**Background**
Our customer supplies coding-robot kits to a large educational brand, on an order renewed every year. The kit needs a chassis for a two-wheel self-balancing car: a driven rolling base, without controller, battery or leads. Pupils build the rest on top, run it on indoor floors in ordinary room humidity, and handle it roughly.

**Goals**
- Carry 0.2 kg of boards and battery.
- Reach at least 0.9 m/s unloaded on 6 V, drawing no more than 0.5 A a side at stall.
- Hold a steady 10 degree lean with the payload while speeding up from rest to 0.5 m/s.
- Pitch 50 degrees each way before the chassis touches the floor.
- Report each wheel's travel and direction in steps of 0.2 mm or finer.
- Let a worn wheel be changed without opening its drive.

**Constraints**
- 10,000 chassis a year.
- Within 130 mm across the wheels, 60 mm front to back and 42 mm high; at most 55 g; at least 10 mm clear of the floor when level.
- The customer's boards stand on four M2.5 spacers at 60 mm along the axle by 47 mm. The battery is held by straps up to 15 mm wide.
- One six-way lead a side, 1.5 mm pitch, plugs in from above. It carries motor power, a 5 V sensor supply, ground and two count signals.
- Each drive bears 0.035 N m at its wheel. The deck bears a hand leaning on it with 50 N. Each plug connection bears a 50 N push downwards and a 10 N tug along the axle.
- The maker has toolmaking, moulding, machining, presswork, casting, rubber pressing and board assembly, and the usual suppliers of motors, bearings, magnets and fasteners.

The designer's answer:

## What balancing asks of the wheels

With the payload and the 55 g limit the car weighs 0.255 kg. I allow 0.34 kg to cover the inertia of rotors and wheels. Holding a 10 degree lean takes at most 0.34 × 9.81 × tan 10° = 0.59 N at the floor. On wheels of about 37.5 mm that is 0.59 × 18.75 / 2 = 5.5 N mm a wheel. Catching a push needs several times that for a moment.

The hand on the deck is the hardest structural case: 50 N, or 25 N a wheel when it leans on the middle and 40.5 N on one wheel at the deck's end.

## Deck above the axle

The spacers fix the deck at a little over 60 × 47 mm. I make it 67 × 54 mm, which leaves 3.5 mm from hole centre to edge.

If the deck lay under the motors, its lower edge would be 7 mm below the axle and 27 mm out, and would touch the floor at about 28 degrees. Above the motors, its underside is 5 mm over the axle and the edge lands at about 53 degrees. So the motors hang underneath, and most of the top stays free for the payload.

The deck is 2 mm phenolic laminate. At the slots, 50 N gives 25 × 54 = 1,350 N mm over 30.2 × 2² / 6 = 20 mm³, or 67 MPa. Aluminium would be stronger, but the plate would weigh about 16 g instead of 8, leaving 1 g of the mass limit. At this volume the laminate is drilled and routed in one set-up, with no press tool.

## Motor and ratio

An N20 brushed motor, 12 × 10 × 15.2 mm, turns at 13,000 rpm on 6 V and stalls at 0.36 A. Its constants give 3.9 N mm per ampere above the 0.04 A free current.

One 5:1 stage would give about 1.4 N mm at the wheel at the rated 0.12 A, which is too weak. Three stages would give 0.2 m/s, which is too slow. Two stages, 25:1 at an assumed 80% efficiency, give 6.3 N mm rated and 25 N mm stalled. The wheel turns at 520 rpm, or 1.02 m/s. The rated torque is available up to about 0.77 m/s.

These are the bare motor's figures. The fuse in its line adds 1.5 to 6 Ω to the motor's own 6 / 0.36 = 16.7 Ω. At 6 Ω they fall to 18 N mm stalled, 0.97 m/s free and 0.63 m/s at the rated torque.

Planetary gears keep motor, gears and wheel on one axis. From encoder magnet to tyre a drive is 46.8 mm long, so two fit end to end with 21 mm between the magnets.

## Teeth at module 0.2

Sun 12, planets 18 and ring 48 give 5:1 a stage, and both stages share one ring. At a 25 degree pressure angle undercut starts below 2 / sin² 25° = 11.2 teeth; at 20 degrees it would start below 17, and the sun would be undercut.

At the 35 N mm proof torque each second-stage planet pin bears 35 / (3 × 3) = 3.9 N, and each mesh half of that. I estimate 20 MPa at the nylon planet's tooth root and, with gear losses, about 30 MPa in the acetal sun. Moist nylon yields at about 40 MPa and acetal at about 60, so that should suit short catches, not running against a stall; tooth fatigue is to be tested.

Planets, carriers and ring housing are moulded. The first sun is brass, because it must grip a 1 mm shaft with only 0.45 mm between bore and tooth root. It is cut from drawn pinion rod.

## Closing a 13 mm gearbox

Long screws through the housing have no room: the wall outside the ring's roots is about 1.5 mm, less than an M1.6 thread. Instead an acetal flange is screwed to the motor's face, and the housing snaps over its four barbs. Four tapered lugs wedge in notches and take the torque. A pressed-in stainless washer keeps the gears in while the head is handled.

At the other end the housing's rim is rolled hot over the nose's collar. The nose holds a 3 × 5 × 5 mm oil-filled bronze bush. Ball bearings of 6 mm outside diameter would leave barely 0.5 mm of wall in its 7 mm boss. The 2.98 mm stainless shaft sees up to 40.5 × 6.1 = 247 N mm where its flat begins, about 124 MPa.

## Holding the motor and the plug

The motor's face screws are taken by the flange, so a clamp of glass-filled nylon, chosen against creep, squeezes the can to the deck. Its seat is 9.7 mm deep for a 10 mm motor, so the two M2 screws pull across a 0.3 mm gap. Two pegs on the clamp enter the deck and set the axle square.

With 40.5 N on the wheel the motor pries about the deck's edge: 40.5 × 20.5 / 7.5 = 111 N on two screws. Tightened to 0.08 N m, each gives at most about 0.08 / (0.2 × 0.002) = 200 N, as the lock nut's drag takes a share of the torque.

The encoder board stands in a groove of the same clamp. A 50 N plug push goes from the board's foot into the clamp, at about 50 / 12 = 4 MPa, and not into the soldered terminals.

## Counting on the motor shaft

Steps of 0.2 mm mean 590 counts a wheel turn. A magnet on the wheel would need almost 150 pole pairs. On the motor's rear shaft seven pairs give 28 counts a turn, or 700 at the wheel. Two Hall latches 90 degrees apart are 1.75 pole pairs apart, so their signals are in quadrature.

The FR4 board rises through a window in the deck, with its side-entry socket opening upwards. No cable is fitted. The customer's leads stay above the deck, clear of the magnets.

Each board also carries a resettable fuse in its motor line. Without one, a jammed wheel would put 6 × 0.36 = 2.2 W into a small motor that pupils can touch. The chip is rated to carry 0.12 A and to trip at 0.29 A. It gets hot when it trips, so it sits between board and magnet, out of a finger's reach.

## Wheel and tyre

The wheel is moulded nylon, 30 × 6 mm, with three spokes. Four crush ribs in its D bore grip the shaft, and a hole in the bore's floor lets a pin push the shaft out. The pressed rubber tyre is stretched on, with a bead in the rim's groove. Its 37.5 mm is the moulded diameter; stretching adds up to about 0.8 mm.

## Building and servicing it

1. Press the bush into the nose, fit the nose and roll the rim.
2. With the mouth upward, load output carrier and shaft, greased planets, first carrier and planets, then press in the washer.
3. Press the pinion on with the shaft's far end supported, screw on the flange, and snap on the gear head while turning the rotor.
4. Tack the finished board to one terminal and lift the drive to the deck, board through the window.
5. Fit the clamp, push the motor inward until the board meets the groove's lips, and tighten.
6. Melt the tack, seat the board, solder both terminals, then press on magnet and wheel.

The gear head is made to be closed once. Service means a new wheel or a whole drive.

## Check against the brief

- **Size:** met, 114.5 × 54 × about 38 mm within 130 × 60 × 42.
- **Mass:** 46 g estimated; to be weighed.
- **Payload, 0.2 kg:** to be tested. With the car's own weight it puts about 1.2 N on a wheel, or 23 N mm at the snap joint, against an estimated 95 N mm of seat friction at nominal sizes. At the limits of size the seat can be slack, and the head then rests on its barbs.
- **Speed and current:** stall current met, at most 0.33 A through the fuse against 0.5 allowed. Speed is 0.97 m/s at the motor's free speed with the fuse at 6 Ω; what the gears' drag takes off is to be tested.
- **10 degree lean:** to be tested. The rated torque is 6.3 N mm against 5.5 needed, so the gears must reach about 70% efficiency.
- **Pitch:** met, about 53 degrees for the 50 asked.
- **Floor clearance:** met, 11.5 mm under the clamps, where 10 is the least.
- **Travel steps:** step size met, 0.17 mm of at most 0.2. On reversing, the gears' lost motion hides about 1 mm of the wheel's travel from the encoder. The latches' open-drain outputs also need pull-ups, which the board in the model doesn't carry yet.
- **Spacers, straps and leads:** met; the holes are 2.7 mm at 60 × 47 mm, the slots 17 × 2.2 mm for 15 mm straps, the sockets six-way at 1.5 mm.
- **0.035 N m at the wheel:** to be tested.
- **50 N on the deck:** not met at the deck's end, where one wheel takes 50 × 87.5 / 108 = 40.5 N; in the middle, to be tested. The gear head should slip onto its lower barbs and tilt about 0.9 degrees; the test must show that it comes back square and still runs.
- **Plug push and tug:** to be tested.
- **Wheel change:** the pin hole provides for it. Grip and push-out force in room humidity are to be tested.
- **Rough handling and humidity:** not shown. Drops must be tried once the barbs are wider, and the planets' mesh and the clamps' hold once the nylon has taken up moisture and crept.
- **10,000 a year:** tool and assembly times for 20,000 drives have to be worked out.

These weak spots stay open:

- Planet play and backlash give (0.10 + 0.04) / 3 × 1.2 rad = 3.2 degrees of lost motion at the wheel, and nearly 5 at the limits of size. The customer must be asked whether the controller can balance with it; if not, planets and pins must fit closer.
- The single bush lets the shaft tilt 0.23 degrees; how that loads the teeth has to be worked out.
- The encoder is open to dust, and needs a cover unless a dust test shows otherwise.

Two more I don't accept, and the model below can't be released until both are put right:

- The barbs may begin to crush at about 40 N on one wheel, so a 50 N hand at the deck's end, or a hard drop with the payload, can harm them. Barbs and windows must be wider; how much has to be worked out, as it weakens the housing's tabs.
- The fuse may not trip on every jam, and the chassis has no switch. With the fuse at 6 Ω a jammed motor draws 6 / 22.7 = 0.26 A, less than the 0.29 A that surely trips it, and still takes 1.2 W. It must give way to a fuse that surely trips below the jammed current. A test must then show that the fuse can carry 0.12 A beside a warm motor yet trip before the can burns a finger; the customer must agree to fit a fuse and switch at the battery against a short in the leads.

design.py (build123d, millimetres) builds the pieces and their assembly, and ends with product, the parts list, where each made piece names the folder of its shop programs. Its other words: bodies: what moves as one, the first standing still; rolls: how it runs on the floor; rocks: how it rocks; cables: drawn only; order: each copy with the way it comes from, and how far; show: about six seconds of the product at work; set: formed after fitting; along: threaded on before the wire is fixed; carries: the load of its use; yearly: how many are made in a year; spec: the ratings, loads, sizes and flows of such a product; tools: tool points with their payload; balances: it walks, flies, swims or balances; tolerances: datums, sizes and fits that matter, by piece. Part 1 of 2:

FILE: design.py
"""Two-wheel self-balancing car chassis: a plate, two planetary gearmotors with Hall encoders, two wheels."""
from math import acos, cos, pi, radians, sin, tan

from build123d import *


# Wheel and tyre; their origin lies in the wheel's mid-plane
TYRE_D, TYRE_W, TYRE_SHOULDER_D, TYRE_EDGE_R = 37.5, 6.5, 36.1, 0.5
TREAD_GROOVES, TREAD_GROOVE_R, TREAD_DEPTH, TREAD_SEAM_W = 72, 0.5, 0.3, 0.2
TYRE_STRETCH = 1  # bore and bead are this much under the rim
WHEEL_D, WHEEL_W, WHEEL_EDGE_R, WHEEL_DRAFT = 30, 6, 0.3, 1.5
BEAD_D, BEAD_W, BEAD_FLANK = 27.6, 2, 0.2  # the tyre's bead in the rim's groove
SPOKES, SPOKE_W, WINDOW_R_IN, WINDOW_R_OUT, WINDOW_CORNER_R = 3, 4, 4.5, 11.7, 2
HUB_D, HUB_L, HUB_ROOT_R, HUB_RECESS_D = 7, 2.2, 0.6, 3
HUB_BORE_PLAY, HUB_LEAD, HUB_FLOOR, HUB_PUSH_HOLE_D = 0.3, 0.2, 0.8, 1.5  # the shaft's tip stops on the floor
HUB_RIB_W, HUB_RIB_RAMP, HUB_RIB_ANGLES, HUB_RIB_PITCH = 0.3, 15, (220, 320), 1.4
WHEEL_GRIP = 0.08  # four crush ribs grip the shaft, also once the nylon has swollen; the wheel is pushed on by hand
THRUST_RING_D, THRUST_RING_L = 4.6, 0.3  # meets the nose as the gears' end play closes, and takes a side knock
TRACK = 108

# Plate
PLATE_L, PLATE_W, PLATE_T, PLATE_R = 67, 54, 2, 3
OPENING_L, OPENING_W, OPENING_R = 35, 15, 2
SLOT_L, SLOT_W, SLOT_Y = 17, 2.2, (-24, -13, 13, 24)
CORNER_PITCH, CORNER_HOLE_D = (60, 47), 2.7  # clearance for M2.5 spacers
CLAMP_PITCH, CLAMP_HOLE_D = (52, 20), 2.2  # clearance for M2
PEG_HOLE_D, PEG_HOLE_DEPTH, PEG_SLOT_L = 1.6, 1.2, 2  # in the underside, a hole and a slot set each clamp square

# Motor, frame size N20. A drive's own z runs outward along the axle from the motor's front face; its y is up.
MOTOR_X = 33.7
MOTOR_D, MOTOR_FLATS, MOTOR_L = 12, 10, 15.2  # N20 can, under the plate
MOTOR_BOSS_D, MOTOR_BOSS_L, MOTOR_SCREW_PITCH = 4, 0.7, 9  # N20 front face
CAN_WALL, CAN_COLLAR_D, CAN_COLLAR_L = 0.5, 2.4, 1.8
CAP_T, CAP_SPIGOT_L, CAP_BOSS_D, CAP_BOSS_L, CAP_BORE = 1, 2, 5, 2, 1.4
MOTOR_BUSH_D, MOTOR_BUSH_L, ROTOR_PLAY = 3, 1.6, 0.04
FIELD_BORE, FIELD_W, FIELD_L, ARMATURE_Z = 8.2, 6.8, 8, -6.3
ROTOR_SHAFT_D, POLES, CORE_D, CORE_L, CORE_HUB_D = 1, 3, 7.8, 6, 2.4
POLE_W, POLE_SHOE_T, POLE_GAP = 1.2, 0.6, 1.2
COIL_T, COIL_R_IN, COIL_R_OUT = 0.9, 1.3, 2.9
COMMUTATOR_D, COMMUTATOR_L, COMMUTATOR_Z, COMMUTATOR_SLIT = 2, 3, -12.6, 0.15
TERMINAL_PITCH, TERMINAL_W, TERMINAL_T, BRUSH_W, BRUSH_T = 6.5, 1.4, 0.3, 1, 0.15

# Planetary gearing: two stages in one ring
MODULE, PRESSURE_ANGLE, BACKLASH, ROOT_CLEARANCE, TOOTH_LEAD = 0.2, 25, 0.04, 0.06, 0.2
SUN_TEETH, PLANET_TEETH, PLANETS = 12, 18, 3
RING_TEETH = SUN_TEETH + 2 * PLANET_TEETH
STAGE_RATIO = 1 + RING_TEETH / SUN_TEETH
ORBIT_R = MODULE * (SUN_TEETH + PLANET_TEETH) / 2
SUN_TIP_D, PLANET_TIP_D = MODULE * (SUN_TEETH + 2), MODULE * (PLANET_TEETH + 2)
RING_TIP_D, RING_TIP_ROUND = 9.25, 0.03  # tips cut back to clear the planets' roots
FACE_W, END_PLAY = 1.5, 0.1
PLANET_BORE, PIN_D, PIN_LEAD = 1.3, 1.2, 0.15  # with the backlash, 3.2 degrees of lost motion at the wheel
GATE_DISH_D, GATE_DISH_DEPTH = 2.6, 0.25  # sinks the gate's scar under the planet's face
CARRIER_D, FIRST_CARRIER_T, OUTPUT_CARRIER_T, CARRIER_HUB_D = 7.8, 0.8, 1, 4.6
GATE_FLAT = 0.4  # sinks the gate's scar in the output carrier's rim
PINION_L, PINION_BORE = 3, 0.985
WASHER_D, WASHER_BORE, WASHER_T = 11.65, 3.7, 0.3  # pressed into the housing, where it shuts the gears in

# Gearbox housing, motor flange and nose
HOUSING_D, HOUSING_L, HOUSING_EDGE_R, HOUSING_DRAFT = 13.2, 8.6, 0.4, 0.5
FLANGE_SEAT_D, FLANGE_D, FLANGE_T, FLANGE_LEAD = 11.6, 11.66, 3, 0.2  # the flange is tight in its seat, and reaches past the notches
LUGS, LUG_W, LUG_L, LUG_TAPER, LUG_CORNER_R = 4, 4.1, 2.5, 3, 0.4
BARB_W, BARB_H, CATCH_Z, CATCH_W, CATCH_L, CATCH_CORNER_R = 2, 0.3, 1.25, 2.3, 1.35, 0.2
LUG_GRIP, CATCH_ROOM, CATCH_SLOPE = 0.06, 0.2, 20  # the lugs wedge in their notches, and each tab has room to drop behind its barb's crest
PILOT_D, PILOT_LEAD, FLANGE_HOLE_D, FLANGE_SINK_D, FLANGE_FLOOR = 4.05, 0.3, 1.8, 2.7, 1.4
NOSE_D, NOSE_RISE, NOSE_BOSS_D, NOSE_BLEND_R, NOSE_END_Z = 11, 1.4, 7, 1, 14.4
NOSE_COLLAR_D, NOSE_COLLAR_L, NOSE_GRIP, NOSE_POCKET_D, NOSE_LIP_D, NOSE_LEAD = 11.6, 0.55, 0.04, 8.3, 3.6, 0.15
BUSH_BORE, BUSH_D, BUSH_L, BUSH_Z, BUSH_GRIP = 3, 5, 5, 8.9, 0.06
SHAFT_D, SHAFT_L, SHAFT_FLAT, SHAFT_FLAT_L, SHAFT_CHAMFER = 2.98, 13.7, 2.5, 7, 0.3  # 3 mm D shaft

# The stack inside the gearbox, along the drive's z
RING_Z = FLANGE_T + WASHER_T
FIRST_STAGE_Z = RING_Z + END_PLAY
FIRST_CARRIER_Z = FIRST_STAGE_Z + FACE_W + END_PLAY
SECOND_STAGE_Z = FIRST_CARRIER_Z + FIRST_CARRIER_T + END_PLAY
OUTPUT_CARRIER_Z = SECOND_STAGE_Z + FACE_W + END_PLAY
CARRIER_HUB_L = BUSH_Z - END_PLAY - OUTPUT_CARRIER_Z
PINION_Z = FIRST_STAGE_Z + FACE_W - 2 * END_PLAY - PINION_L
NOSE_COLLAR_Z = OUTPUT_CARRIER_Z + NOSE_COLLAR_L
BARB_CREST_Z = CATCH_Z + CATCH_ROOM
BARB_ROOT_Z = BARB_CREST_Z - BARB_H * tan(radians(CATCH_SLOPE))
WHEEL_Z = TRACK / 2 - MOTOR_X
HUB_FLOOR_Z = OUTPUT_CARRIER_Z + SHAFT_L - WHEEL_Z  # from the wheel's mid-plane

# Motor clamp; its origin lies on the motor's axis between the screws, and its x points to the wheel
CLAMP_L, CLAMP_W, CLAMP_FLOOR, CLAMP_DRAFT, CLAMP_END_DRAFT, CLAMP_EDGE_R = 9.6, 15.6, 2.2, 2, 3, 0.6
SEAT_W, SEAT_R, SEAT_DRAFT, CLAMP_DRAW = 12.2, 0.8, 0.5, 0.3  # the screws pull across this gap, and so squeeze the motor
SEAT_RIB_W, SEAT_RIB_PITCH, SEAT_RIB_GAP = 1.6, 6.8, 11.92  # ribs at both ends of the seat grip the can's sides
EAR_W, EAR_H, EAR_ROOT_R, NUT_POCKET_AF, NUT_POCKET_H = 7.4, 5.8, 0.8, 4.1, 2.8
HEEL_L, HEEL_W, HEEL_H, HEEL_PITCH = 4, 1.2, 0.22, 25.4  # each ear's tip comes down on the plate first, so that its root never does
PEG_D, PEG_H, PEG_LEAD, PEG_X, PEG_PITCH = 1.54, 1.2, 0.3, 2.2, 14.8
GUIDE_TOP, GUIDE_LIP_T, GUIDE_LIP_W, GUIDE_PLAY = 1.5, 1.5, 1, 0.1  # a groove round the board's foot takes the plug's force
GUIDE_LEAD, GUIDE_LEAD_ANGLE = 0.8, 20
STOP_GAP_W, STOP_GAP_Z = 9.4, -3.2  # the wall between motor and board is open for boss and terminals

# Encoder; the board's origin lies on the motor's axis, and its parts face the middle of the chassis
BOARD_W, BOARD_T, BOARD_TOP = 13, 1.2, 14.4
BOARD_BOTTOM, BOARD_R = 6, 1.5
BOARD_SHAFT_HOLE_D, TERMINAL_HOLE_D, LEAD_HOLE_D, LEAD_TAIL = 2, 1.7, 0.75, 0.4
SOCKET_WAYS, SOCKET_PITCH, SOCKET_PIN_D, SOCKET_Y = 6, 1.5, 0.5, 8
SOCKET_W, SOCKET_H, SOCKET_L, SOCKET_SETBACK = 12, 3.7, 5, 0.8
SOCKET_WALL, SOCKET_END_WALL, SOCKET_SLIT_W, SOCKET_SLIT_L = 0.5, 0.8, 0.9, 2
SOCKET_DEPTH, SOCKET_PIN_Z = 3.5, 2.3
HALL_W, HALL_T, HALL_H, HALL_STAND, HALL_BEVEL = 4, 1.5, 3.15, 0.9, 0.6  # TO-92S case
HALL_PITCH, HALL_LEAD, HALL_R, HALL_ANGLES = 1.27, 0.4, 5.7, (45, 135)
MAGNET_D, MAGNET_T, MAGNET_GAP, DIMPLE_D, DIMPLE_PITCH, DIMPLE_DEPTH = 9, 3.5, 1.3, 1.4, 5, 0.4
MAGNET_BORE = 0.98
FUSE_L, FUSE_W, FUSE_T, FUSE_Y = 3.2, 1.6, 0.75, -3.2  # 1206 chip between board and magnet, where no finger reaches it
BOARD_Z = -(MOTOR_L + CAP_BOSS_L)
MAGNET_Z = BOARD_Z - BOARD_T - MAGNET_GAP - MAGNET_T

# Fasteners: thread, pitch, length, head diameter, head height
CLAMP_SCREW = (2, 0.4, 8, 4, 1.6)
FLANGE_SCREW = (1.6, 0.35, 3, 2.4, 0.55)
NUT_AF, NUT_H, NUT_COLLAR_D, NUT_COLLAR_TOP_D, NUT_COLLAR_H = 4, 1.6, 3.8, 3.2, 0.6  # nylon-insert nut

AXLE_Z = TYRE_D / 2
PLATE_Z = AXLE_Z + MOTOR_FLATS / 2
NUT_SEAT_Z = MOTOR_FLATS / 2 - CLAMP_DRAW - EAR_H + NUT_POCKET_H
MOTOR_STOP_X = MOTOR_X - MOTOR_L - GUIDE_PLAY - CLAMP_PITCH[0] / 2
GROOVE_X = MOTOR_X + BOARD_Z - BOARD_T - CLAMP_PITCH[0] / 2
CLAMP_END_X = GROOVE_X - GUIDE_LIP_T
ON_BASE = (Align.CENTER, Align.CENTER, Align.MIN)


def polar(r, angle):
    return r * cos(radians(angle)), r * sin(radians(angle))


def slope(angle):
    return tan(radians(angle))


def circles(builder, d):
    """The round edges of diameter d."""
    return builder.edges().filter_by(GeomType.CIRCLE).filter_by(lambda edge: abs(edge.radius - d / 2) < 1e-6)


def section(*points):
    """A half section (radius, z) to revolve about z."""
    with BuildSketch(Plane.XZ) as outline:
        Polygon(*points, align=None)
    return outline.sketch


def gear_outline(teeth, foot_d, tip_d, thinning, phase=0, root_depth=ROOT_CLEARANCE):
    """Involute teeth with rounded roots, the first at the angle phase."""
    alpha, pitch_r = radians(PRESSURE_ANGLE), MODULE * teeth / 2
    base_r, foot_r, tip_r = pitch_r * cos(alpha), foot_d / 2, tip_d / 2
    start_r = max(base_r, foot_r)

    def half_angle(r):
        roll = acos(min(base_r / r, 1))
        on_pitch = (pi / 2 - thinning / MODULE) / teeth
        return (on_pitch + tan(alpha) - alpha - tan(roll) + roll) * 180 / pi

    flank = (start_r, (start_r + tip_r) / 2, tip_r)
    step, foot = 360 / teeth, half_angle(foot_r)
    with BuildSketch() as outline:
        with BuildLine():
            for middle in (phase + k * step for k in range(teeth)):
                for side in (-1, 1):
                    ThreePointArc(*(polar(r, middle + side * half_angle(r)) for r in flank))
                    if foot_r < base_r:
                        Line(polar(foot_r, middle + side * foot), polar(base_r, middle + side * foot))
                Line(polar(tip_r, middle - half_angle(tip_r)), polar(tip_r, middle + half_angle(tip_r)))
                ThreePointArc(polar(foot_r, middle + foot), polar(foot_r - root_depth, middle + step / 2), polar(foot_r, middle + step - foot))
        make_face()
    return outline.sketch


def sun_outline():
    return gear_outline(SUN_TEETH, SUN_TIP_D - 4 * MODULE, SUN_TIP_D, BACKLASH / 2)


def ring_outline():
    """The room inside the ring gear."""
    root_d = MODULE * (RING_TEETH + 2) + 2 * ROOT_CLEARANCE
    return gear_outline(RING_TEETH, RING_TIP_D + 2 * RING_TIP_ROUND, root_d, -BACKLASH / 2, 180 / RING_TEETH, RING_TIP_ROUND)


def gear_blank(tip_d, length):
    """The half section that chamfers both ends of a gear's teeth, so that they find their way into mesh."""
    r = tip_d / 2
    return section((0, 0), (r - TOOTH_LEAD, 0), (r + TOOTH_LEAD, 2 * TOOTH_LEAD), (r + TOOTH_LEAD, length - 2 * TOOTH_LEAD), (r - TOOTH_LEAD, length), (0, length))


def motor_outline(inset=0):
    with BuildSketch() as outline:
        Circle(MOTOR_D / 2 - inset)
        Rectangle(MOTOR_D, MOTOR_FLATS - 2 * inset, mode=Mode.INTERSECT)
    return outline.sketch


def wheel_windows():
    """The openings between the spokes."""
    with BuildSketch() as outline:
        Circle(WINDOW_R_OUT)
        Circle(WINDOW_R_IN, mode=Mode.SUBTRACT)
        with PolarLocations(0, SPOKES, start_angle=90):
            Rectangle(WHEEL_D, SPOKE_W, align=(Align.MIN, Align.CENTER), mode=Mode.SUBTRACT)
        fillet(outline.vertices().filter_by(lambda v: abs(v.Y) > 1e-6), WINDOW_CORNER_R)
    return outline.sketch


def shaft_outline(over):
    """The D of the output shaft, so much larger; its flat lies toward +y."""
    with BuildSketch() as outline:
        Circle((SHAFT_D + over) / 2)
        with Locations((0, SHAFT_FLAT - SHAFT_D / 2 + over / 2)):
            Rectangle(HUB_D, HUB_D, align=(Align.CENTER, Align.MIN), mode=Mode.SUBTRACT)
    return outline.sketch


def peg_places(way):
    """The round hole and the slot for the pegs of the left (-1) or right (1) clamp."""
    return [(way * (CLAMP_PITCH[0] / 2 + PEG_X), side * PEG_PITCH / 2) for side in (1, -1)]


def socket_pin_places():
    return [((k - (SOCKET_WAYS - 1) / 2) * SOCKET_PITCH, SOCKET_Y) for k in range(SOCKET_WAYS)]


def hall_lead_places(angle):
    x, y = polar(HALL_R, angle)
    return [(x + dx, y + dy) for dx, dy in (polar(k * HALL_PITCH, angle - 90) for k in (-1, 0, 1))]


def make_plate():
    with BuildPart() as plate:
        with BuildSketch():
            RectangleRounded(PLATE_L, PLATE_W, PLATE_R)
            RectangleRounded(OPENING_L, OPENING_W, OPENING_R, mode=Mode.SUBTRACT)
            with Locations(*((0, y) for y in SLOT_Y)):
                SlotOverall(SLOT_L, SLOT_W, mode=Mode.SUBTRACT)
        extrude(amount=PLATE_T)
        with GridLocations(*CORNER_PITCH, 2, 2):
            Hole(CORNER_HOLE_D / 2)
        with GridLocations(*CLAMP_PITCH, 2, 2):
            Hole(CLAMP_HOLE_D / 2)
        with BuildSketch():
            for hole, slot in map(peg_places, (-1, 1)):
                with Locations(hole):
                    Circle(PEG_HOLE_D / 2)
                with Locations(slot):
                    SlotOverall(PEG_SLOT_L, PEG_HOLE_D, rotation=90)
        extrude(amount=PEG_HOLE_DEPTH, mode=Mode.SUBTRACT)
    return plate.part


def clamp_step():
    """In side view, the room above the clamp's low inner end."""
    top, start = MOTOR_FLATS / 2 - CLAMP_DRAW, -CLAMP_L / 2
    with BuildSketch(Plane.XZ) as step:
        Polygon((start, top), (3 * CLAMP_END_X, top), (3 * CLAMP_END_X, GUIDE_TOP), (start - (top - GUIDE_TOP), GUIDE_TOP), align=None)
    return step.sketch


def channel(x, width, floor_z, corner_r):
    """A U across the clamp at x, drafted toward the plate."""
    mouth = width / 2 + (MOTOR_FLATS / 2 - floor_z) * slope(SEAT_DRAFT)
    with BuildSketch(Plane.YZ.offset(x)) as outline:
        Polygon((-width / 2, floor_z), (width / 2, floor_z), (mouth, MOTOR_FLATS / 2), (-mouth, MOTOR_FLATS / 2), align=None)
        fillet(outline.vertices().group_by(Axis.Y)[0], corner_r)
    return outline.sketch


def make_motor_clamp():
    floor_z, from_end = -MOTOR_FLATS / 2, (Align.MIN, Align.CENTER)
    top = Plane.XY.offset(MOTOR_FLATS / 2 - CLAMP_DRAW)
    with BuildPart() as clamp:
        # body; its open ends, where the mould shuts off, lean more than its sides
        for width, lean, mode in ((CLAMP_W, CLAMP_DRAFT, Mode.ADD), (2 * CLAMP_W, CLAMP_END_DRAFT, Mode.INTERSECT)):
            with BuildSketch(top):
                with Locations((CLAMP_END_X, 0)):
                    Rectangle(CLAMP_L / 2 - CLAMP_END_X, width, align=from_end)
            extrude(amount=floor_z - CLAMP_FLOOR - top.origin.Z, taper=lean, mode=mode)
        fillet(clamp.edges().group_by(Axis.Z)[0].filter_by(Axis.X), CLAMP_EDGE_R)
        with BuildSketch(top):
            SlotCenterToCenter(CLAMP_PITCH[1], EAR_W, rotation=90)
        extrude(amount=-EAR_H, taper=CLAMP_DRAFT)
        ear_roots = clamp.edges().filter_by(lambda e: e.center().Z < top.origin.Z - 1 and abs(e.center().X) < EAR_W / 2 and abs(e.center().Y) < CLAMP_W / 2)
        fillet(ear_roots.filter_by(lambda e: e.center().Z > floor_z), EAR_ROOT_R)
        extrude(clamp_step(), amount=CLAMP_W, both=True, mode=Mode.SUBTRACT)
        # seat for the motor, which ends at a stop wall
        with BuildSketch(Plane.XY.offset(floor_z)):
            with Locations((MOTOR_STOP_X, 0)):
                Rectangle(2 * CLAMP_L, SEAT_W, align=from_end)
        extrude(amount=MOTOR_FLATS, taper=-SEAT_DRAFT, mode=Mode.SUBTRACT)
        fillet(clamp.edges().filter_by(Axis.X).filter_by(lambda e: abs(e.center().Z - floor_z) < 1e-6), SEAT_R)
        # ribs that grip the can's sides
        with BuildSketch(Plane.XY.offset(floor_z)):
            with GridLocations(SEAT_RIB_PITCH, SEAT_RIB_GAP + SEAT_R + floor_z * 2 * slope(SEAT_DRAFT), 2, 2):
                Rectangle(SEAT_RIB_W, SEAT_R)
        extrude(amount=top.origin.Z - floor_z, taper=SEAT_DRAFT)
        # groove for the encoder board, with a lead-in; the board stands on its floor, and the motor's boss holds it against the lips
        for start, lean in ((-BOARD_BOTTOM, SEAT_DRAFT), (GUIDE_TOP - GUIDE_LEAD, GUIDE_LEAD_ANGLE)):
            with BuildSketch(Plane.XY.offset(start)):
                with Locations((GROOVE_X, 0)):
                    Rectangle(BOARD_T + GUIDE_PLAY, BOARD_W + 2 * GUIDE_PLAY, align=from_end)
            extrude(amount=GUIDE_TOP - start, taper=-lean, mode=Mode.SUBTRACT)
        extrude(channel(GROOVE_X + BOARD_T / 2, STOP_GAP_W, STOP_GAP_Z, SEAT_R), amount=2 * CAP_BOSS_L, dir=(1, 0, 0), mode=Mode.SUBTRACT)
        extrude(channel(GROOVE_X + BOARD_T / 2, BOARD_W - 2 * GUIDE_LIP_W, GUIDE_LIP_W - BOARD_BOTTOM, SEAT_R), amount=2 * GUIDE_LIP_T, dir=(-1, 0, 0), mode=Mode.SUBTRACT)
        # heels, and pegs into the plate
        with BuildSketch(top):
            with GridLocations(0, HEEL_PITCH, 1, 2):
                SlotOverall(HEEL_L, HEEL_W)
        extrude(amount=HEEL_H)
        with BuildSketch(top):
            with Locations((PEG_X, PEG_PITCH / 2), (PEG_X, -PEG_PITCH / 2)):
                Circle(PEG_D / 2)
        extrude(amount=PEG_H)
        chamfer(clamp.edges().group_by(Axis.Z)[-1], PEG_LEAD)
        # nut pockets and screw holes
        with BuildSketch(Plane.XY.offset(NUT_SEAT_Z)):
            with GridLocations(0, CLAMP_PITCH[1], 1, 2):
                RegularPolygon(NUT_POCKET_AF / 2, 6, major_radius=False)
        extrude(amount=-NUT_POCKET_H - EAR_ROOT_R, taper=-CLAMP_DRAFT, mode=Mode.SUBTRACT)
        with GridLocations(0, CLAMP_PITCH[1], 1, 2):
            Hole(CLAMP_HOLE_D / 2)
    return clamp.part


def make_wheel():
    half = WHEEL_W / 2
    hub_end = -half - HUB_L - THRUST_RING_L
    with BuildPart() as wheel:
        Cylinder(WHEEL_D / 2, WHEEL_W)
        revolve(section((BEAD_D / 2, -BEAD_W / 2), (WHEEL_D / 2, -BEAD_W / 2 - BEAD_FLANK), (WHEEL_D / 2, BEAD_W / 2 + BEAD_FLANK), (BEAD_D / 2, BEAD_W / 2)), mode=Mode.SUBTRACT)
        fillet(circles(wheel, BEAD_D), WHEEL_EDGE_R)
        # windows, drafted both ways from the mid-plane
        for window in wheel_windows().faces():
            for way in (1, -1):
                extrude(window, amount=half, dir=(0, 0, way), taper=-WHEEL_DRAFT, mode=Mode.SUBTRACT)
        fillet(wheel.edges().filter_by(lambda e: abs(abs(e.center().Z) - half) < 1e-6), WHEEL_EDGE_R)
        # hub
        with BuildSketch(Plane.XY.offset(-half)):
            Circle(HUB_D / 2)
        extrude(amount=-HUB_L, taper=WHEEL_DRAFT)
        fillet(circles(wheel, HUB_D), HUB_ROOT_R)
        with Locations((0, 0, hub_end)):
            Cylinder(THRUST_RING_D / 2, THRUST_RING_L, align=ON_BASE)
        # bore for a 3 mm D shaft, down to its floor, with two ribs on the round and two on the flat
        with BuildSketch(Plane.XY.offset(hub_end)):
            add(shaft_outline(HUB_BORE_PLAY))
            with Locations(*(Rot(Z=angle - 90) for angle in HUB_RIB_ANGLES), (-HUB_RIB_PITCH / 2, 0), (HUB_RIB_PITCH / 2, 0)):
                Rectangle(HUB_RIB_W, HUB_D, align=(Align.CENTER, Align.MIN), mode=Mode.SUBTRACT)
            add(shaft_outline(-WHEEL_GRIP))
        extrude(amount=HUB_FLOOR_Z - hub_end, mode=Mode.SUBTRACT)
        # lead-in, and ramps up the ribs
        extrude(shaft_outline(HUB_BORE_PLAY + 2 * HUB_LEAD).moved(Pos(Z=hub_end)), amount=HUB_L, taper=HUB_RIB_RAMP, mode=Mode.SUBTRACT)
        # recess in the outer face; a pin through its hole pushes the shaft out
        with Locations((0, 0, half)):
            CounterBoreHole(HUB_PUSH_HOLE_D / 2, HUB_RECESS_D / 2, half - HUB_FLOOR_Z - HUB_FLOOR)
    return wheel.part


def make_tyre():
    half, crown, shoulder = TYRE_W / 2, TYRE_D / 2, TYRE_SHOULDER_D / 2
    bore, bead = (WHEEL_D - TYRE_STRETCH) / 2, (BEAD_D - TYRE_STRETCH) / 2
    crown_r = (half**2 + (crown - shoulder) ** 2) / (2 * (crown - shoulder))
    seat = [(shoulder, half), (WHEEL_D / 2 + WHEEL_EDGE_R, half), (bore, WHEEL_W / 2 - WHEEL_EDGE_R), (bore, BEAD_W / 2 + BEAD_FLANK), (bead, BEAD_W / 2)]
    with BuildPart(mode=Mode.PRIVATE) as groove:
        with Locations(Location((crown - crown_r, 0, 0), (90, 0, 0))):
            Torus(crown_r + TREAD_GROOVE_R - TREAD_DEPTH, TREAD_GROOVE_R, major_angle=60, rotation=(0, 0, -30), align=None)
        # the grooves stop at a seam round the crown
        Box(2 * TYRE_D, TYRE_D, TREAD_SEAM_W, mode=Mode.SUBTRACT)
    with BuildPart() as tyre:
        with BuildSketch(Plane.XZ) as profile:
            with BuildLine():
                Polyline(*seat, *((r, -z) for r, z in reversed(seat)))
                ThreePointArc((shoulder, -half), (crown, 0), (shoulder, half))
            make_face()
            fillet(profile.vertices().filter_by(lambda v: abs(v.X - shoulder) < 1e-6), TYRE_EDGE_R)
        revolve()
        with PolarLocations(0, TREAD_GROOVES, start_angle=180 / TREAD_GROOVES):
            add(groove.part, mode=Mode.SUBTRACT)
    return tyre.part


def lug_wedges(width, length, reach, start_angle=0):
    """Wedges through the wall, for the flange's lugs and the housing's notches; width holds at the lugs' tips."""
    foot, tip = (width / 2 + (LUG_L - z) * slope(LUG_TAPER) for z in (0, length))
    with BuildPart() as wedges:
        for k in range(LUGS):
            with BuildSketch(Plane.XZ.rotated((0, 0, start_angle + k * 360 / LUGS)).offset(LUG_W)) as wedge:
                Polygon((-foot, 0), (foot, 0), (tip, length), (-tip, length), align=None)
                fillet(wedge.vertices().group_by(Axis.Y)[-1], LUG_CORNER_R)
            extrude(amount=reach)
    return wedges.part


def lug_notches(reach):
    return lug_wedges(LUG_W - LUG_GRIP, LUG_L + END_PLAY, reach, 180 / LUGS)


def barb_window(reach):
    """The window for one barb, from the axis along +x."""
    with BuildPart() as window:
        with BuildSketch(Plane.YZ):
            with Locations((0, CATCH_Z + CATCH_L / 2)):
                RectangleRounded(CATCH_W, CATCH_L, CATCH_CORNER_R)
        extrude(amount=reach)
    return window.part


def make_gearbox_housing():
    rear, front = HOUSING_D / 2, HOUSING_D / 2 - HOUSING_L * slope(HOUSING_DRAFT)
    with BuildPart() as housing:
        Cone(rear, front, HOUSING_L, align=ON_BASE)
        fillet(housing.edges().sort_by(Axis.Z)[-1], HOUSING_EDGE_R)
        # seat of the flange, with lead-ins for its barbs and for the planets; its thin wall springs with the four tabs
        seat, tips = FLANGE_SEAT_D / 2, RING_TIP_D / 2
        revolve(section((0, 0), (seat + BARB_H / 2, 0), (seat, BARB_H), (seat, RING_Z), (tips + TOOTH_LEAD, RING_Z),
                        (tips - TOOTH_LEAD, RING_Z + 2 * TOOTH_LEAD), (0, RING_Z + 2 * TOOTH_LEAD)), mode=Mode.SUBTRACT)
        # seat of the nose; the rim is rolled hot over the nose's collar, and clamps it on the ring's end
        collar, lip = (NOSE_COLLAR_D - NOSE_GRIP) / 2, NOSE_D / 2
        revolve(section((0, OUTPUT_CARRIER_Z), (collar, OUTPUT_CARRIER_Z), (collar, NOSE_COLLAR_Z), (lip, NOSE_COLLAR_Z + NOSE_LEAD), (lip, HOUSING_L), (0, HOUSING_L)), mode=Mode.SUBTRACT)
        extrude(ring_outline(), amount=HOUSING_L, mode=Mode.SUBTRACT)
        # notches for the lugs, and windows for the barbs
        add(lug_notches(HOUSING_D), mode=Mode.SUBTRACT)
        window = barb_window(HOUSING_D)
        with PolarLocations(0, LUGS):
            add(window, mode=Mode.SUBTRACT)
    return housing.part


def make_motor_flange():
    rim, seat = FLANGE_D / 2, FLANGE_SEAT_D / 2
    with BuildPart() as flange:
        # lugs
        add(lug_wedges(LUG_W, LUG_L, HOUSING_D))
        Cylinder(HOUSING_D / 2, FLANGE_T, align=ON_BASE, mode=Mode.INTERSECT)
        # barbs: a sloped catch toward the motor, a ramp toward the gears
        with BuildPart():
            revolve(section((0, BARB_ROOT_Z), (seat, BARB_ROOT_Z), (seat + BARB_H, BARB_CREST_Z), (seat + BARB_H, BARB_CREST_Z + BARB_H), (seat, LUG_L), (0, LUG_L)))
            with BuildSketch():
                with PolarLocations(0, LUGS // 2, start_angle=180 / LUGS, angular_range=180):
                    Rectangle(HOUSING_D, BARB_W)
            extrude(amount=FLANGE_T, mode=Mode.INTERSECT)
        # disc, with a lead-in
        revolve(section((0, 0), (rim, 0), (rim, FLANGE_T - FLANGE_LEAD), (rim - FLANGE_LEAD / 2, FLANGE_T), (0, FLANGE_T)))
        Hole(PILOT_D / 2)
        chamfer(circles(flange, PILOT_D).sort_by(Axis.Z)[0], PILOT_LEAD)
        # sinks for the screws, open to the rim above the lugs
        with Locations((0, 0, FLANGE_T)):
            with GridLocations(MOTOR_SCREW_PITCH, 0, 2, 1):
                CounterBoreHole(FLANGE_HOLE_D / 2, FLANGE_SINK_D / 2, FLANGE_T - FLANGE_FLOOR)
        with Locations((0, 0, LUG_L)):
            with PolarLocations(MOTOR_SCREW_PITCH / 2, 2):
                Box(rim, FLANGE_SINK_D, FLANGE_T, align=(Align.MIN, Align.CENTER, Align.MIN), mode=Mode.SUBTRACT)
    return flange.part


def make_gearbox_nose():
    """Built in its place along the drive's z; the bush is pressed in up to the lip at its end."""
    rear, collar, boss_z = OUTPUT_CARRIER_Z, NOSE_COLLAR_D / 2, HOUSING_L + NOSE_RISE
    pocket_z, seat, boss = rear + OUTPUT_CARRIER_T + 2 * END_PLAY, (BUSH_D - BUSH_GRIP) / 2, NOSE_BOSS_D / 2
    with BuildPart() as nose:
        revolve(section(
            (NOSE_POCKET_D / 2, rear), (collar - NOSE_LEAD, rear), (collar, rear + NOSE_LEAD), (collar, NOSE_COLLAR_Z),
            (NOSE_D / 2, NOSE_COLLAR_Z + NOSE_LEAD), (NOSE_D / 2, HOUSING_L), (boss, boss_z),
            (boss - (NOSE_END_Z - boss_z) * slope(WHEEL_DRAFT), NOSE_END_Z), (NOSE_LIP_D / 2, NOSE_END_Z),
            (NOSE_LIP_D / 2, BUSH_Z + BUSH_L), (seat, BUSH_Z + BUSH_L), (seat, pocket_z + 2 * NOSE_LEAD),
            (seat + NOSE_LEAD, pocket_z), (NOSE_POCKET_D / 2, pocket_z)))
        fillet(circles(nose, NOSE_BOSS_D), NOSE_BLEND_R)
        fillet(circles(nose, NOSE_POCKET_D).sort_by(Axis.Z)[-1], 2 * NOSE_LEAD)
    return nose.part


def make_planet():
    """It may go in either way up."""
    with BuildPart() as planet:
        extrude(gear_outline(PLANET_TEETH, PLANET_TIP_D - 4 * MODULE, PLANET_TIP_D, BACKLASH / 2, 180 / PLANET_TEETH), amount=FACE_W)
        revolve(gear_blank(PLANET_TIP_D, FACE_W), mode=Mode.INTERSECT)
        with Locations((0, 0, FACE_W)):
            CounterBoreHole(PLANET_BORE / 2, GATE_DISH_D / 2, GATE_DISH_DEPTH)
        chamfer(circles(planet, PLANET_BORE), PIN_LEAD / 2)
    return planet.part


def make_sun_pinion():
    with BuildPart() as pinion:
        extrude(sun_outline(), amount=PINION_L)
        revolve(gear_blank(SUN_TIP_D, PINION_L), mode=Mode.INTERSECT)
        Hole(PINION_BORE / 2)
    return pinion.part


def carrier_plate(thickness):
    """A disc on z = 0 with the planets' pins under it."""
    with BuildPart() as carrier:
        Cylinder(CARRIER_D / 2, thickness, align=ON_BASE)
        with BuildSketch():
            with PolarLocations(ORBIT_R, PLANETS):
                Circle(PIN_D / 2)
        extrude(amount=-FACE_W)
        chamfer(carrier.edges().group_by(Axis.Z)[0], PIN_LEAD)
    return carrier.part


def make_first_carrier():
    with BuildPart() as carrier:
        extrude(sun_outline(), amount=FIRST_CARRIER_T + FACE_W)
        revolve(gear_blank(SUN_TIP_D, FIRST_CARRIER_T + FACE_W), mode=Mode.INTERSECT)
        add(carrier_plate(FIRST_CARRIER_T))
    return carrier.part


def make_output_carrier():
    with BuildPart() as carrier:
        add(carrier_plate(OUTPUT_CARRIER_T))
        with Locations((-CARRIER_D / 2, 0)):
            Box(2 * GATE_FLAT, CARRIER_D, OUTPUT_CARRIER_T, align=ON_BASE, mode=Mode.SUBTRACT)
        Cylinder(CARRIER_HUB_D / 2, CARRIER_HUB_L, align=ON_BASE)
        Hole(SHAFT_D / 2)
    return carrier.part


def make_output_shaft():
    """The end at z = 0 is knurled where the carrier is moulded over it."""
    with BuildPart() as shaft:
        Cylinder(SHAFT_D / 2, SHAFT_L, align=ON_BASE)
        chamfer(shaft.edges().sort_by(Axis.Z)[-1], SHAFT_CHAMFER)
        with Locations((0, SHAFT_FLAT - SHAFT_D / 2, SHAFT_L - SHAFT_FLAT_L)):
            Box(SHAFT_D, SHAFT_D, SHAFT_FLAT_L, align=(Align.CENTER, Align.MIN, Align.MIN), mode=Mode.SUBTRACT)
    return shaft.part


def ring(outside, bore, length):
    with BuildPart() as part:
        Cylinder(outside / 2, length, align=ON_BASE)
        Hole(bore / 2)
    return part.part


def make_thrust_washer():
    return ring(WASHER_D, WASHER_BORE, WASHER_T)


def make_output_bush():
    return ring(BUSH_D, BUSH_BORE, BUSH_L)


def make_encoder_board():
    with BuildPart() as board:
        with BuildSketch() as outline:
            with Locations((0, -BOARD_BOTTOM)):
                Rectangle(BOARD_W, BOARD_BOTTOM + BOARD_TOP, align=(Align.CENTER, Align.MIN))
            fillet(outline.vertices().group_by(Axis.Y)[0], BOARD_R)
        extrude(amount=BOARD_T)
        Hole(BOARD_SHAFT_HOLE_D / 2)
        with GridLocations(TERMINAL_PITCH, 0, 2, 1):
            Hole(TERMINAL_HOLE_D / 2)
        with Locations(*socket_pin_places(), *(place for angle in HALL_ANGLES for place in hall_lead_places(angle))):
            Hole(LEAD_HOLE_D / 2)
    return board.part


def make_socket():
    """Lies on z = 0, mouth toward +y; the row of pins enters the board along x through the origin."""
    mouth, from_row = SOCKET_SETBACK + SOCKET_L, (Align.CENTER, Align.MIN, Align.MIN)
    with BuildPart() as socket:
        Box(SOCKET_W, mouth, SOCKET_H, align=from_row)
        Box(SOCKET_W - 2 * SOCKET_END_WALL, SOCKET_SETBACK, SOCKET_H, align=from_row, mode=Mode.SUBTRACT)
        with Locations((0, mouth - SOCKET_DEPTH, SOCKET_WALL)):
            Box(SOCKET_W - 2 * SOCKET_END_WALL, SOCKET_DEPTH, SOCKET_H - 2 * SOCKET_WALL, align=from_row, mode=Mode.SUBTRACT)
        # slits that key the plug
        with Locations((0, mouth - SOCKET_SLIT_L, SOCKET_PIN_Z - SOCKET_SLIT_W / 2)):
            Box(SOCKET_W, SOCKET_SLIT_L, SOCKET_SLIT_W, align=from_row, mode=Mode.SUBTRACT)
        with BuildSketch(Plane.XZ):
            with Locations(*((x, SOCKET_PIN_Z) for x, _ in socket_pin_places())):
                Circle(SOCKET_PIN_D / 2)
        extrude(amount=-mouth, mode=Mode.SUBTRACT)
    return socket.part


def make_socket_pin():
    with BuildPart() as pin:
        with BuildLine(Plane.YZ):
            FilletPolyline((0, -BOARD_T - LEAD_TAIL), (0, SOCKET_PIN_Z), (SOCKET_L, SOCKET_PIN_Z), radius=SOCKET_PIN_D)
        with BuildSketch(Plane.XY.offset(-BOARD_T - LEAD_TAIL)):
            Circle(SOCKET_PIN_D / 2)
        sweep()
    return pin.part


def make_hall_sensor():
    """Stands over z = 0 with its bevelled face toward -x."""
    with BuildPart() as sensor:
        with BuildSketch(Plane.XY.offset(HALL_STAND)) as case:
            Rectangle(HALL_T, HALL_W)
            chamfer(case.vertices().group_by(Axis.X)[0], HALL_BEVEL)
        extrude(amount=HALL_H)
        with BuildSketch(Plane.XY.offset(HALL_STAND)):
            with GridLocations(0, HALL_PITCH, 1, 3):
                Rectangle(HALL_LEAD, HALL_LEAD)
        extrude(amount=-HALL_STAND - BOARD_T - LEAD_TAIL)
    return sensor.part


def make_fuse():
    with BuildPart() as fuse:
        Box(FUSE_L, FUSE_W, FUSE_T, align=ON_BASE)
    return fuse.part


def make_encoder_magnet():
    with BuildPart() as magnet:
        add(ring(MAGNET_D, MAGNET_BORE, MAGNET_T))
        with BuildSketch():
            with GridLocations(0, DIMPLE_PITCH, 1, 2):
                Circle(DIMPLE_D / 2)
        extrude(amount=DIMPLE_DEPTH, mode=Mode.SUBTRACT)
    return magnet.part


# The parts of the bought motor, each but the bush built in its place along the drive's z
def make_motor_can():
    length = MOTOR_L - CAP_T
    with BuildPart() as can:
        extrude(motor_outline(), amount=-length)
        fillet(can.edges().group_by(Axis.Z)[-1], CAN_WALL)
        extrude(motor_outline(CAN_WALL).moved(Pos(Z=-CAN_WALL)), amount=-length, mode=Mode.SUBTRACT)
        with Locations((0, 0, MOTOR_BOSS_L - MOTOR_BUSH_L)):
            Cylinder(MOTOR_BOSS_D / 2, MOTOR_BUSH_L, align=ON_BASE)
        Hole(MOTOR_BUSH_D / 2)
        with Locations((0, 0, -CAN_COLLAR_L)):
            with GridLocations(MOTOR_SCREW_PITCH, 0, 2, 1):
                Cylinder(CAN_COLLAR_D / 2, CAN_COLLAR_L - CAN_WALL, align=ON_BASE)
                Cylinder(FLANGE_SCREW[0] / 2, CAN_COLLAR_L, align=ON_BASE, mode=Mode.SUBTRACT)
    return can.part


def make_motor_magnet():
    with BuildPart() as magnet:
        with BuildSketch(Plane.XY.offset(ARMATURE_Z)):
            Circle(MOTOR_D / 2 - CAN_WALL)
            Circle(FIELD_BORE / 2, mode=Mode.SUBTRACT)
            Rectangle(MOTOR_D, FIELD_W, align=(Align.MIN, Align.CENTER), mode=Mode.INTERSECT)
        extrude(amount=FIELD_L / 2, both=True)
    return magnet.part


def make_motor_end_cap():
    rear = Pos(Z=-MOTOR_L)
    with BuildPart() as cap:
        extrude(motor_outline(CAN_WALL).moved(rear), amount=CAP_T + CAP_SPIGOT_L)
        extrude(motor_outline(2 * CAN_WALL).moved(rear), amount=CAP_T + CAP_SPIGOT_L, mode=Mode.SUBTRACT)
        extrude(motor_outline().moved(rear), amount=CAP_T)
        with Locations((0, 0, BOARD_Z)):
            Cylinder(CAP_BOSS_D / 2, CAP_BOSS_L, align=ON_BASE)
        with Locations((0, 0, CAP_T - MOTOR_L)):
            CounterBoreHole(CAP_BORE / 2, MOTOR_BUSH_D / 2, MOTOR_BUSH_L)
        with BuildSketch(Plane.XY.offset(-MOTOR_L)):
            with GridLocations(TERMINAL_PITCH, 0, 2, 1):
                Rectangle(TERMINAL_T, TERMINAL_W)
        extrude(amount=CAP_T, mode=Mode.SUBTRACT)
    return cap.part


def make_motor_bush():
    return ring(MOTOR_BUSH_D, ROTOR_SHAFT_D + ROTOR_PLAY, MOTOR_BUSH_L)


def make_motor_brush():
    """A terminal and the leaf that lies on the commutator."""
    post, tip = TERMINAL_PITCH / 2, BOARD_Z - BOARD_T - LEAD_TAIL
    low, high = COMMUTATOR_D / 2, COMMUTATOR_D / 2 + BRUSH_T
    with BuildPart() as brush:
        with Locations((post, 0, tip)):
            Box(TERMINAL_T, TERMINAL_W, COMMUTATOR_Z + BRUSH_W / 2 - tip, align=ON_BASE)
        with BuildSketch(Plane.XY.offset(COMMUTATOR_Z)):
            Polygon((-low, low), (post - TERMINAL_T / 2, low), (post - TERMINAL_T / 2, 0), (post, 0), (post, high), (-low, high), align=None)
        extrude(amount=BRUSH_W / 2, both=True)
    return brush.part


def make_motor_rotor():
    """Shaft and three-pole core."""
    from_axis = (Align.MIN, Align.CENTER)
    with BuildPart() as rotor:
        with BuildSketch(Plane.XY.offset(ARMATURE_Z)):
            Circle(CORE_D / 2)
            Circle(CORE_D / 2 - POLE_SHOE_T, mode=Mode.SUBTRACT)
            with PolarLocations(0, POLES, start_angle=180 / POLES):
                Rectangle(CORE_D, POLE_GAP, align=from_axis, mode=Mode.SUBTRACT)
            with PolarLocations(0, POLES):
                Rectangle((CORE_D - POLE_SHOE_T) / 2, POLE_W, align=from_axis)
            Circle(CORE_HUB_D / 2)
        extrude(amount=CORE_L / 2, both=True)
        with Locations((0, 0, MAGNET_Z)):
            Cylinder(ROTOR_SHAFT_D / 2, PINION_Z + PINION_L - MAGNET_Z, align=ON_BASE)
        # thrust sleeve behind the front bush
        with Locations((0, 0, ARMATURE_Z)):
            Cylinder(COMMUTATOR_D / 2, MOTOR_BOSS_L - MOTOR_BUSH_L - END_PLAY - ARMATURE_Z, align=ON_BASE)
    return rotor.part


def make_motor_coil():
    with BuildPart() as coil:
        with BuildSketch(Plane.YZ.offset(COIL_R_IN)):
            with Locations((0, ARMATURE_Z)):
                RectangleRounded(POLE_W + 2 * COIL_T, CORE_L + 2 * COIL_T, COIL_T)
                Rectangle(POLE_W, CORE_L, mode=Mode.SUBTRACT)
        extrude(amount=COIL_R_OUT - COIL_R_IN)
    return coil.part


def make_motor_commutator():
    with BuildPart() as commutator:
        with BuildSketch(Plane.XY.offset(COMMUTATOR_Z)):
            Circle(COMMUTATOR_D / 2)
            Circle(ROTOR_SHAFT_D / 2, mode=Mode.SUBTRACT)
            with PolarLocations(COMMUTATOR_D / 2, POLES):
                Rectangle(2 * COMMUTATOR_SLIT, COMMUTATOR_SLIT, mode=Mode.SUBTRACT)
        extrude(amount=COMMUTATOR_L / 2, both=True)
    return commutator.part


def pan_screw(d, pitch, length, head_d, head_h):
    with BuildPart() as screw:
        Cylinder(head_d / 2, head_h, align=ON_BASE)
        fillet(screw.edges().sort_by(Axis.Z)[-1], head_h / 2)
        with Locations((0, 0, -length)):
            Cylinder(d / 2, length, align=ON_BASE)
        chamfer(screw.edges().sort_by(Axis.Z)[0], pitch / 2)
        # cross recess
        for plane in (Plane.XZ, Plane.YZ):
            with BuildSketch(plane):
                Polygon((-0.2 * d, head_h - d / 2), (0.2 * d, head_h - d / 2), (0.55 * d, head_h), (-0.55 * d, head_h), align=None)
            extrude(amount=d / 8, both=True, mode=Mode.SUBTRACT)
    return screw.part


def make_clamp_screw():
    return pan_screw(*CLAMP_SCREW)


def make_flange_screw():
    return pan_screw(*FLANGE_SCREW)


def make_nut():
    with BuildPart() as nut:
        with BuildSketch():
            RegularPolygon(NUT_AF / 2, 6, major_radius=False)
        extrude(amount=NUT_H)
        with Locations((0, 0, NUT_H)):
            Cone(NUT_COLLAR_D / 2, NUT_COLLAR_TOP_D / 2, NUT_COLLAR_H, align=ON_BASE)
        Hole(CLAMP_SCREW[0] / 2)
    return nut.part


# Where things stand. Side 1 is the left drive, side 2 the right.
SIDES = {1: ("left", -1), 2: ("right", 1)}
DRIVES = [Plane((way * MOTOR_X, 0, AXLE_Z), x_dir=(0, way, 0), z_dir=(way, 0, 0)).location for _, way in SIDES.values()]
BOARDS = [drive * Location((0, 0, BOARD_Z), (0, 180, 0)) for drive in DRIVES]
CLAMP_PLACES = [(way * CLAMP_PITCH[0] / 2, y * CLAMP_PITCH[1] / 2) for _, way in SIDES.values() for y in (-1, 1)]
PLANET_PLACES = [Pos(*polar(ORBIT_R, 360 / PLANETS * k), z) for z in (FIRST_STAGE_Z, SECOND_STAGE_Z) for k in range(PLANETS)]

if __name__ == "__main__":
    def in_drives(piece, *places):
        return [drive * place * piece for drive in DRIVES for place in places or [Pos()]]

    def on_boards(piece, *places):
        return [board * Pos(Z=BOARD_T) * place * piece for board in BOARDS for place in places]

    clamp, clamp_screw, nut = make_motor_clamp(), make_clamp_screw(), make_nut()
    assembly = Compound(children=[
        Location((0, 0, PLATE_Z)) * make_plate(),  # Plate-1
        *[Location((way * CLAMP_PITCH[0] / 2, 0, AXLE_Z), (0, 0, 90 - way * 90)) * clamp for _, way in SIDES.values()],  # Motor clamp
        *[Location((x, y, PLATE_Z + PLATE_T)) * clamp_screw for x, y in CLAMP_PLACES],  # Clamp screw
        *[Location((x, y, AXLE_Z + NUT_SEAT_Z), (180, 0, 0)) * nut for x, y in CLAMP_PLACES],  # Nut
        *in_drives(make_motor_can()),  # Motor can
        *in_drives(make_motor_magnet(), Pos(), Rot(Z=180)),  # Motor magnet
        *in_drives(make_motor_end_cap()),  # Motor end cap
        *in_drives(make_motor_bush(), Pos(Z=MOTOR_BOSS_L - MOTOR_BUSH_L), Pos(Z=CAP_T - MOTOR_L - MOTOR_BUSH_L)),  # Motor bush
        *in_drives(make_motor_brush(), Pos(), Rot(Z=180)),  # Motor brush
        *in_drives(make_motor_rotor()),  # Motor rotor
        *in_drives(make_motor_coil(), *PolarLocations(0, POLES)),  # Motor coil
        *in_drives(make_motor_commutator()),  # Motor commutator
        *in_drives(make_motor_flange()),  # Motor flange
        *in_drives(make_flange_screw(), *(Pos(way * MOTOR_SCREW_PITCH / 2, 0, FLANGE_FLOOR) for way in (-1, 1))),  # Flange screw
        *in_drives(make_sun_pinion(), Pos(Z=PINION_Z)),  # Sun pinion
        *in_drives(make_thrust_washer(), Pos(Z=FLANGE_T)),  # Thrust washer
        *in_drives(make_planet(), *PLANET_PLACES),  # Planet
        *in_drives(make_first_carrier(), Pos(Z=FIRST_CARRIER_Z)),  # First carrier
        *in_drives(make_output_carrier(), Pos(Z=OUTPUT_CARRIER_Z)),  # Output carrier
        *in_drives(make_output_shaft(), Pos(Z=OUTPUT_CARRIER_Z)),  # Output shaft
        *in_drives(make_gearbox_housing(), Rot(Z=180 / LUGS)),  # Gearbox housing
        *in_drives(make_gearbox_nose()),  # Gearbox nose
        *in_drives(make_output_bush(), Pos(Z=BUSH_Z)),  # Output bush
        *in_drives(make_wheel(), Pos(Z=WHEEL_Z)),  # Wheel
        *in_drives(make_tyre(), Pos(Z=WHEEL_Z)),  # Tyre
        *on_boards(make_encoder_board(), Pos(Z=-BOARD_T)),  # Encoder board
        *on_boards(make_hall_sensor(), *(Rot(Z=angle) * Pos(X=HALL_R) for angle in HALL_ANGLES)),  # Hall sensor
        *on_boards(make_socket(), Pos(Y=SOCKET_Y)),  # Socket
        *on_boards(make_socket_pin(), *(Pos(place) for place in socket_pin_places())),  # Socket pin
        *on_boards(make_fuse(), Pos(Y=FUSE_Y)),  # Fuse
        *in_drives(make_encoder_magnet(), Pos(Z=MAGNET_Z)),  # Encoder magnet
    ])

# Ratings of each wheel drive
MOTOR_VOLTS, MOTOR_RPM, FREE_AMPS, RATED_AMPS, STALL_AMPS = 6, 13000, 0.04, 0.12, 0.36
FUSE_OHMS = 6  # at most, in line with the motor; it lowers free speed and stall current
FUSED_RPM = MOTOR_RPM * (1 - FREE_AMPS * FUSE_OHMS / (MOTOR_VOLTS * (1 - FREE_AMPS / STALL_AMPS)))
FUSED_STALL_AMPS = MOTOR_VOLTS / (MOTOR_VOLTS / STALL_AMPS + FUSE_OHMS)
RATIO, GEAR_EFFICIENCY = STAGE_RATIO**2, 0.8
WHEEL_NM_PER_AMP = MOTOR_VOLTS * (1 - FREE_AMPS / STALL_AMPS) / (MOTOR_RPM * pi / 30) * RATIO * GEAR_EFFICIENCY
PAYLOAD_KG, PITCH_RANGE = 0.2, 50
GEAR_PROOF_NM, HAND_PRESS_N = 0.035, 50  # what each gearbox must bear, and a hand that leans on the plate or pushes a plug in
LEAD_TUG_N = 10  # a lead pulled along the axle
MOTOR = "N20 brushed DC motor 6 V 13000 rpm, 0.36 A at stall, with rear shaft"
SOCKET = "wire-to-board socket, 6 ways, 1.5 mm pitch, side entry, 1 A"
AXLE = [1, 0, 0]
CLOSE = [-0.035, 0.035]  # a moulded fit whose steel is cut to suit the first shots
NOSE_FIT = [-0.05, 0.05]  # the nose's collar and its seat, which centre the output carrier in the ring
FLAT_FIT = 0.02  # each way, on the shaft's flat, which sets the grip of the wheel's ribs


def copies(piece, side, each=1):
    """The names of a piece's copies on one side."""
    return [f"{piece}-{(side - 1) * each + k + 1}" for k in range(each)]


def drive_entries(side):
    """Bodies, joins, joints, couples and assembly steps of one wheel drive."""
    name, way = SIDES[side]
    out, inward, below = [way, 0, 0], [-way, 0, 0], [0, 0, -1]
    (can, cap, rotor, commutator, flange, pinion, washer, carrier, output, shaft, housing, nose, bush, wheel, tyre, board, socket, fuse, magnet, clamp) = (
        f"{piece}-{side}" for piece in (
            "Motor can", "Motor end cap", "Motor rotor", "Motor commutator", "Motor flange", "Sun pinion", "Thrust washer", "First carrier",
            "Output carrier", "Output shaft", "Gearbox housing", "Gearbox nose", "Output bush", "Wheel", "Tyre", "Encoder board", "Socket", "Fuse",
            "Encoder magnet", "Motor clamp"))
    planets, halls, brushes = copies("Planet", side, 2 * PLANETS), copies("Hall sensor", side, 2), copies("Motor brush", side, 2)
    pins, armature = copies("Socket pin", side, SOCKET_WAYS), [rotor, commutator, *copies("Motor coil", side, POLES)]
    stator = [can, cap, *brushes, *copies("Motor magnet", side, 2), *copies("Motor bush", side, 2)]
    wheel_joint, carrier_joint, rotor_joint = (f"{name} {part}" for part in ("wheel", "first carrier", "rotor"))

    def hinge(body, on, place):
        return {"name": body, "type": "hinge", "on": on, "moves": body, "at": list((DRIVES[side - 1] * place).position), "axis": AXLE}

    bodies = {wheel_joint: [output, shaft, wheel, tyre], carrier_joint: [carrier], rotor_joint: [*armature, pinion, magnet]}
    joints = [hinge(wheel_joint, "chassis", Pos(Z=BUSH_Z + BUSH_L / 2)), hinge(carrier_joint, "chassis", Pos(Z=SECOND_STAGE_Z)), hinge(rotor_joint, "chassis", Pos())]
    couples = [
        {"follows": carrier_joint, "drive": wheel_joint, "ratio": STAGE_RATIO, "between": [carrier, planets[PLANETS]], "planet": True},
        {"follows": rotor_joint, "drive": carrier_joint, "ratio": STAGE_RATIO, "between": [pinion, planets[0]], "planet": True}]
    for k, (planet, place) in enumerate(zip(planets, PLANET_PLACES)):
        body, rides_on = f"{name} planet {k + 1}", carrier_joint if k < PLANETS else wheel_joint
        bodies[body] = [planet]
        joints.append(hinge(body, rides_on, place * Pos(Z=FACE_W / 2)))
        couples.append({"follows": body, "drive": rides_on, "ratio": -RING_TEETH / PLANET_TEETH, "between": [planet, housing], "planet": True})
    # The motor has no join: the clamp's two screws squeeze it against the plate, and its flats take the torque.
    joins = [
        [pinion, rotor, "press"], [magnet, rotor, "press"], [housing, flange, "snap"], [housing, nose, "stake"],
        [bush, nose, "press"], [washer, housing, "press"], [output, shaft, "overmould"], [wheel, shaft, "press"],
        [tyre, wheel, "press"],  # stretched over the rim, its bead in the groove
        *([pin, socket, "press"] for pin in pins), *([lead, board, "solder"] for lead in (*brushes, *halls, *pins, fuse))]

    def put(items, way_in, travel):
        return {"put": items if isinstance(items, list) else [items], "from": way_in, "travel": travel}

    def group(title, first, *steps):
        return {"group": f"{name} {title}", "steps": [{"put": first}, *steps]}

    order = [
        group("nose", [nose], put(bush, inward, 10)),
        group("output", [shaft], put(output, inward, 6)),
        group("wheel", [wheel], put(tyre, out, 10)),
        # The rim is rolled over the nose. The gears go in greased, mouth upward, each turned until it drops into mesh; the washer shuts them in.
        group("gear head", [housing], put(f"@{name} nose", out, 8), put(f"@{name} output", inward, 25),
              put(planets[PLANETS:], inward, 10), put(carrier, inward, 10), put(planets[:PLANETS], inward, 8), put(washer, inward, 6)),
        group("encoder", [board], put(fuse, inward, 6), put(halls, inward, 6), put([socket, *pins], inward, 6)),
        # The pinion is pressed on against an anvil at the far end of the rotor's shaft, and is turned slowly while the gear head goes on.
        # The board is only tacked to one terminal here.
        group("drive", [*stator, *armature], put(pinion, out, 6), put(flange, out, 8), put(copies("Flange screw", side, 2), out, 8),
              put(f"@{name} gear head", out, 10), put(f"@{name} encoder", inward, 10)),
        group("clamp", [clamp], put(copies("Nut", side, 2), below, 10)),
        # The motor is pushed inward, until the board lies on the groove's lips, before the screws are tightened to 0.08 N m.
        put(f"@{name} drive", below, 30), put(f"@{name} clamp", below, 15), put(copies("Clamp screw", side, 2), [0, 0, 1], 12),
        # The tack is melted, the board is pushed to the bottom of its groove, and both terminals are soldered; then magnet and wheel are pushed on.
        put(magnet, inward, 6), put(f"@{name} wheel", out, 12)]
    drive = {"joint": wheel_joint, "by": [can, rotor], "speed": FUSED_RPM * 6 / RATIO,  # degrees a second, unloaded
             "rated": WHEEL_NM_PER_AMP * (RATED_AMPS - FREE_AMPS), "peak": WHEEL_NM_PER_AMP * (FUSED_STALL_AMPS - FREE_AMPS)}
    return {"bodies": bodies, "joins": joins, "joints": joints, "couples": couples, "order": order, "drives": [drive]}


LEFT, RIGHT = map(drive_entries, SIDES)

product = {
    "name": "Two-wheel self-balancing car chassis",
    "yearly": 10000,
    "pieces": {
        "Plate": {"folder": "plate", "material": "phenolic laminate", "finish": "#2b2a2e plastic"},
        "Motor clamp": {"folder": "motor_clamp", "material": "PA6-GF30", "finish": "#efede4 plastic"},
        "Wheel": {"folder": "wheel", "material": "PA6", "finish": "#f3f0ee plastic"},
        "Tyre": {"folder": "tyre", "material": "rubber NR", "finish": "black rubber"},
        "Gearbox housing": {"folder": "gearbox_housing", "material": "acetal (POM)", "finish": "black plastic", "set": True},
        "Gearbox nose": {"folder": "gearbox_nose", "material": "acetal (POM)", "finish": "#f1efe8 plastic"},
        "Motor flange": {"folder": "motor_flange", "material": "acetal (POM)", "finish": "#f1efe8 plastic"},
        "Planet": {"folder": "planet", "material": "PA6", "finish": "#e3d9b8 plastic"},
        "First carrier": {"folder": "first_carrier", "material": "acetal (POM)", "finish": "#f1efe8 plastic"},
        "Output carrier": {"folder": "output_carrier", "material": "acetal (POM)", "finish": "#f1efe8 plastic"},
        "Sun pinion": {"folder": "sun_pinion", "material": "brass C360", "finish": "brass"},
        "Output shaft": {"folder": "output_shaft", "material": "stainless steel 303", "finish": "stainless steel"},
        "Thrust washer": {"folder": "thrust_washer", "material": "stainless steel 304", "finish": "stainless steel"},
        "Encoder board": {"folder": "encoder_board", "material": "FR4", "finish": "white plastic"},
        "Motor can": {"bought": MOTOR, "material": "steel", "finish": "zinc steel", "grams": 2.3, "threads": [
            {"male": False, "d": FLANGE_SCREW[0], "pitch": FLANGE_SCREW[1], "from": [x, 0, 0], "to": [x, 0, -CAN_COLLAR_L]}
            for x in (-MOTOR_SCREW_PITCH / 2, MOTOR_SCREW_PITCH / 2)]},
        "Motor magnet": {"bought": MOTOR, "material": "ferrite", "finish": "dark grey paint", "grams": 0.45},
        "Motor end cap": {"bought": MOTOR, "material": "PA6", "finish": "black plastic", "grams": 0.25},
        "Motor bush": {"bought": MOTOR, "material": "sintered bronze", "finish": "bronze", "grams": 0.07},
        "Motor brush": {"bought": MOTOR, "material": "phosphor bronze", "finish": "brass", "grams": 0.03},
        "Motor rotor": {"bought": MOTOR, "material": "steel", "finish": "steel", "grams": 1.4},
        "Motor coil": {"bought": MOTOR, "material": "copper", "finish": "copper", "grams": 0.2},
        "Motor commutator": {"bought": MOTOR, "material": "copper", "finish": "copper", "grams": 0.04},
        "Output bush": {"bought": "oil-filled sintered bronze bush 3x5x5", "material": "sintered bronze", "finish": "bronze", "grams": 0.42},
        "Encoder magnet": {"bought": "encoder magnet disc 9 x 3.5, bore 1, ferrite-filled nylon, 14 poles", "material": "PA6", "finish": "#3a3a40 plastic", "grams": 0.8},
        "Hall sensor": {"bought": "DRV5013AD Hall latch, TO-92S, 2.5 to 38 V", "material": "epoxy", "finish": "black plastic", "grams": 0.1},
        "Socket": {"bought": SOCKET, "material": "PA6", "finish": "#efe4cf plastic", "grams": 0.16},
        "Socket pin": {"bought": SOCKET, "material": "brass", "finish": "tin", "grams": 0.015},
        "Fuse": {"bought": "resettable fuse, 1206 chip, 0.12 A hold, 0.29 A trip, 1.5 to 6 ohm", "material": "FR4", "finish": "black plastic", "grams": 0.01},
        "Clamp screw": {"bought": "ISO7045 M2x8"},
        "Nut": {"bought": "ISO10511 M2"},
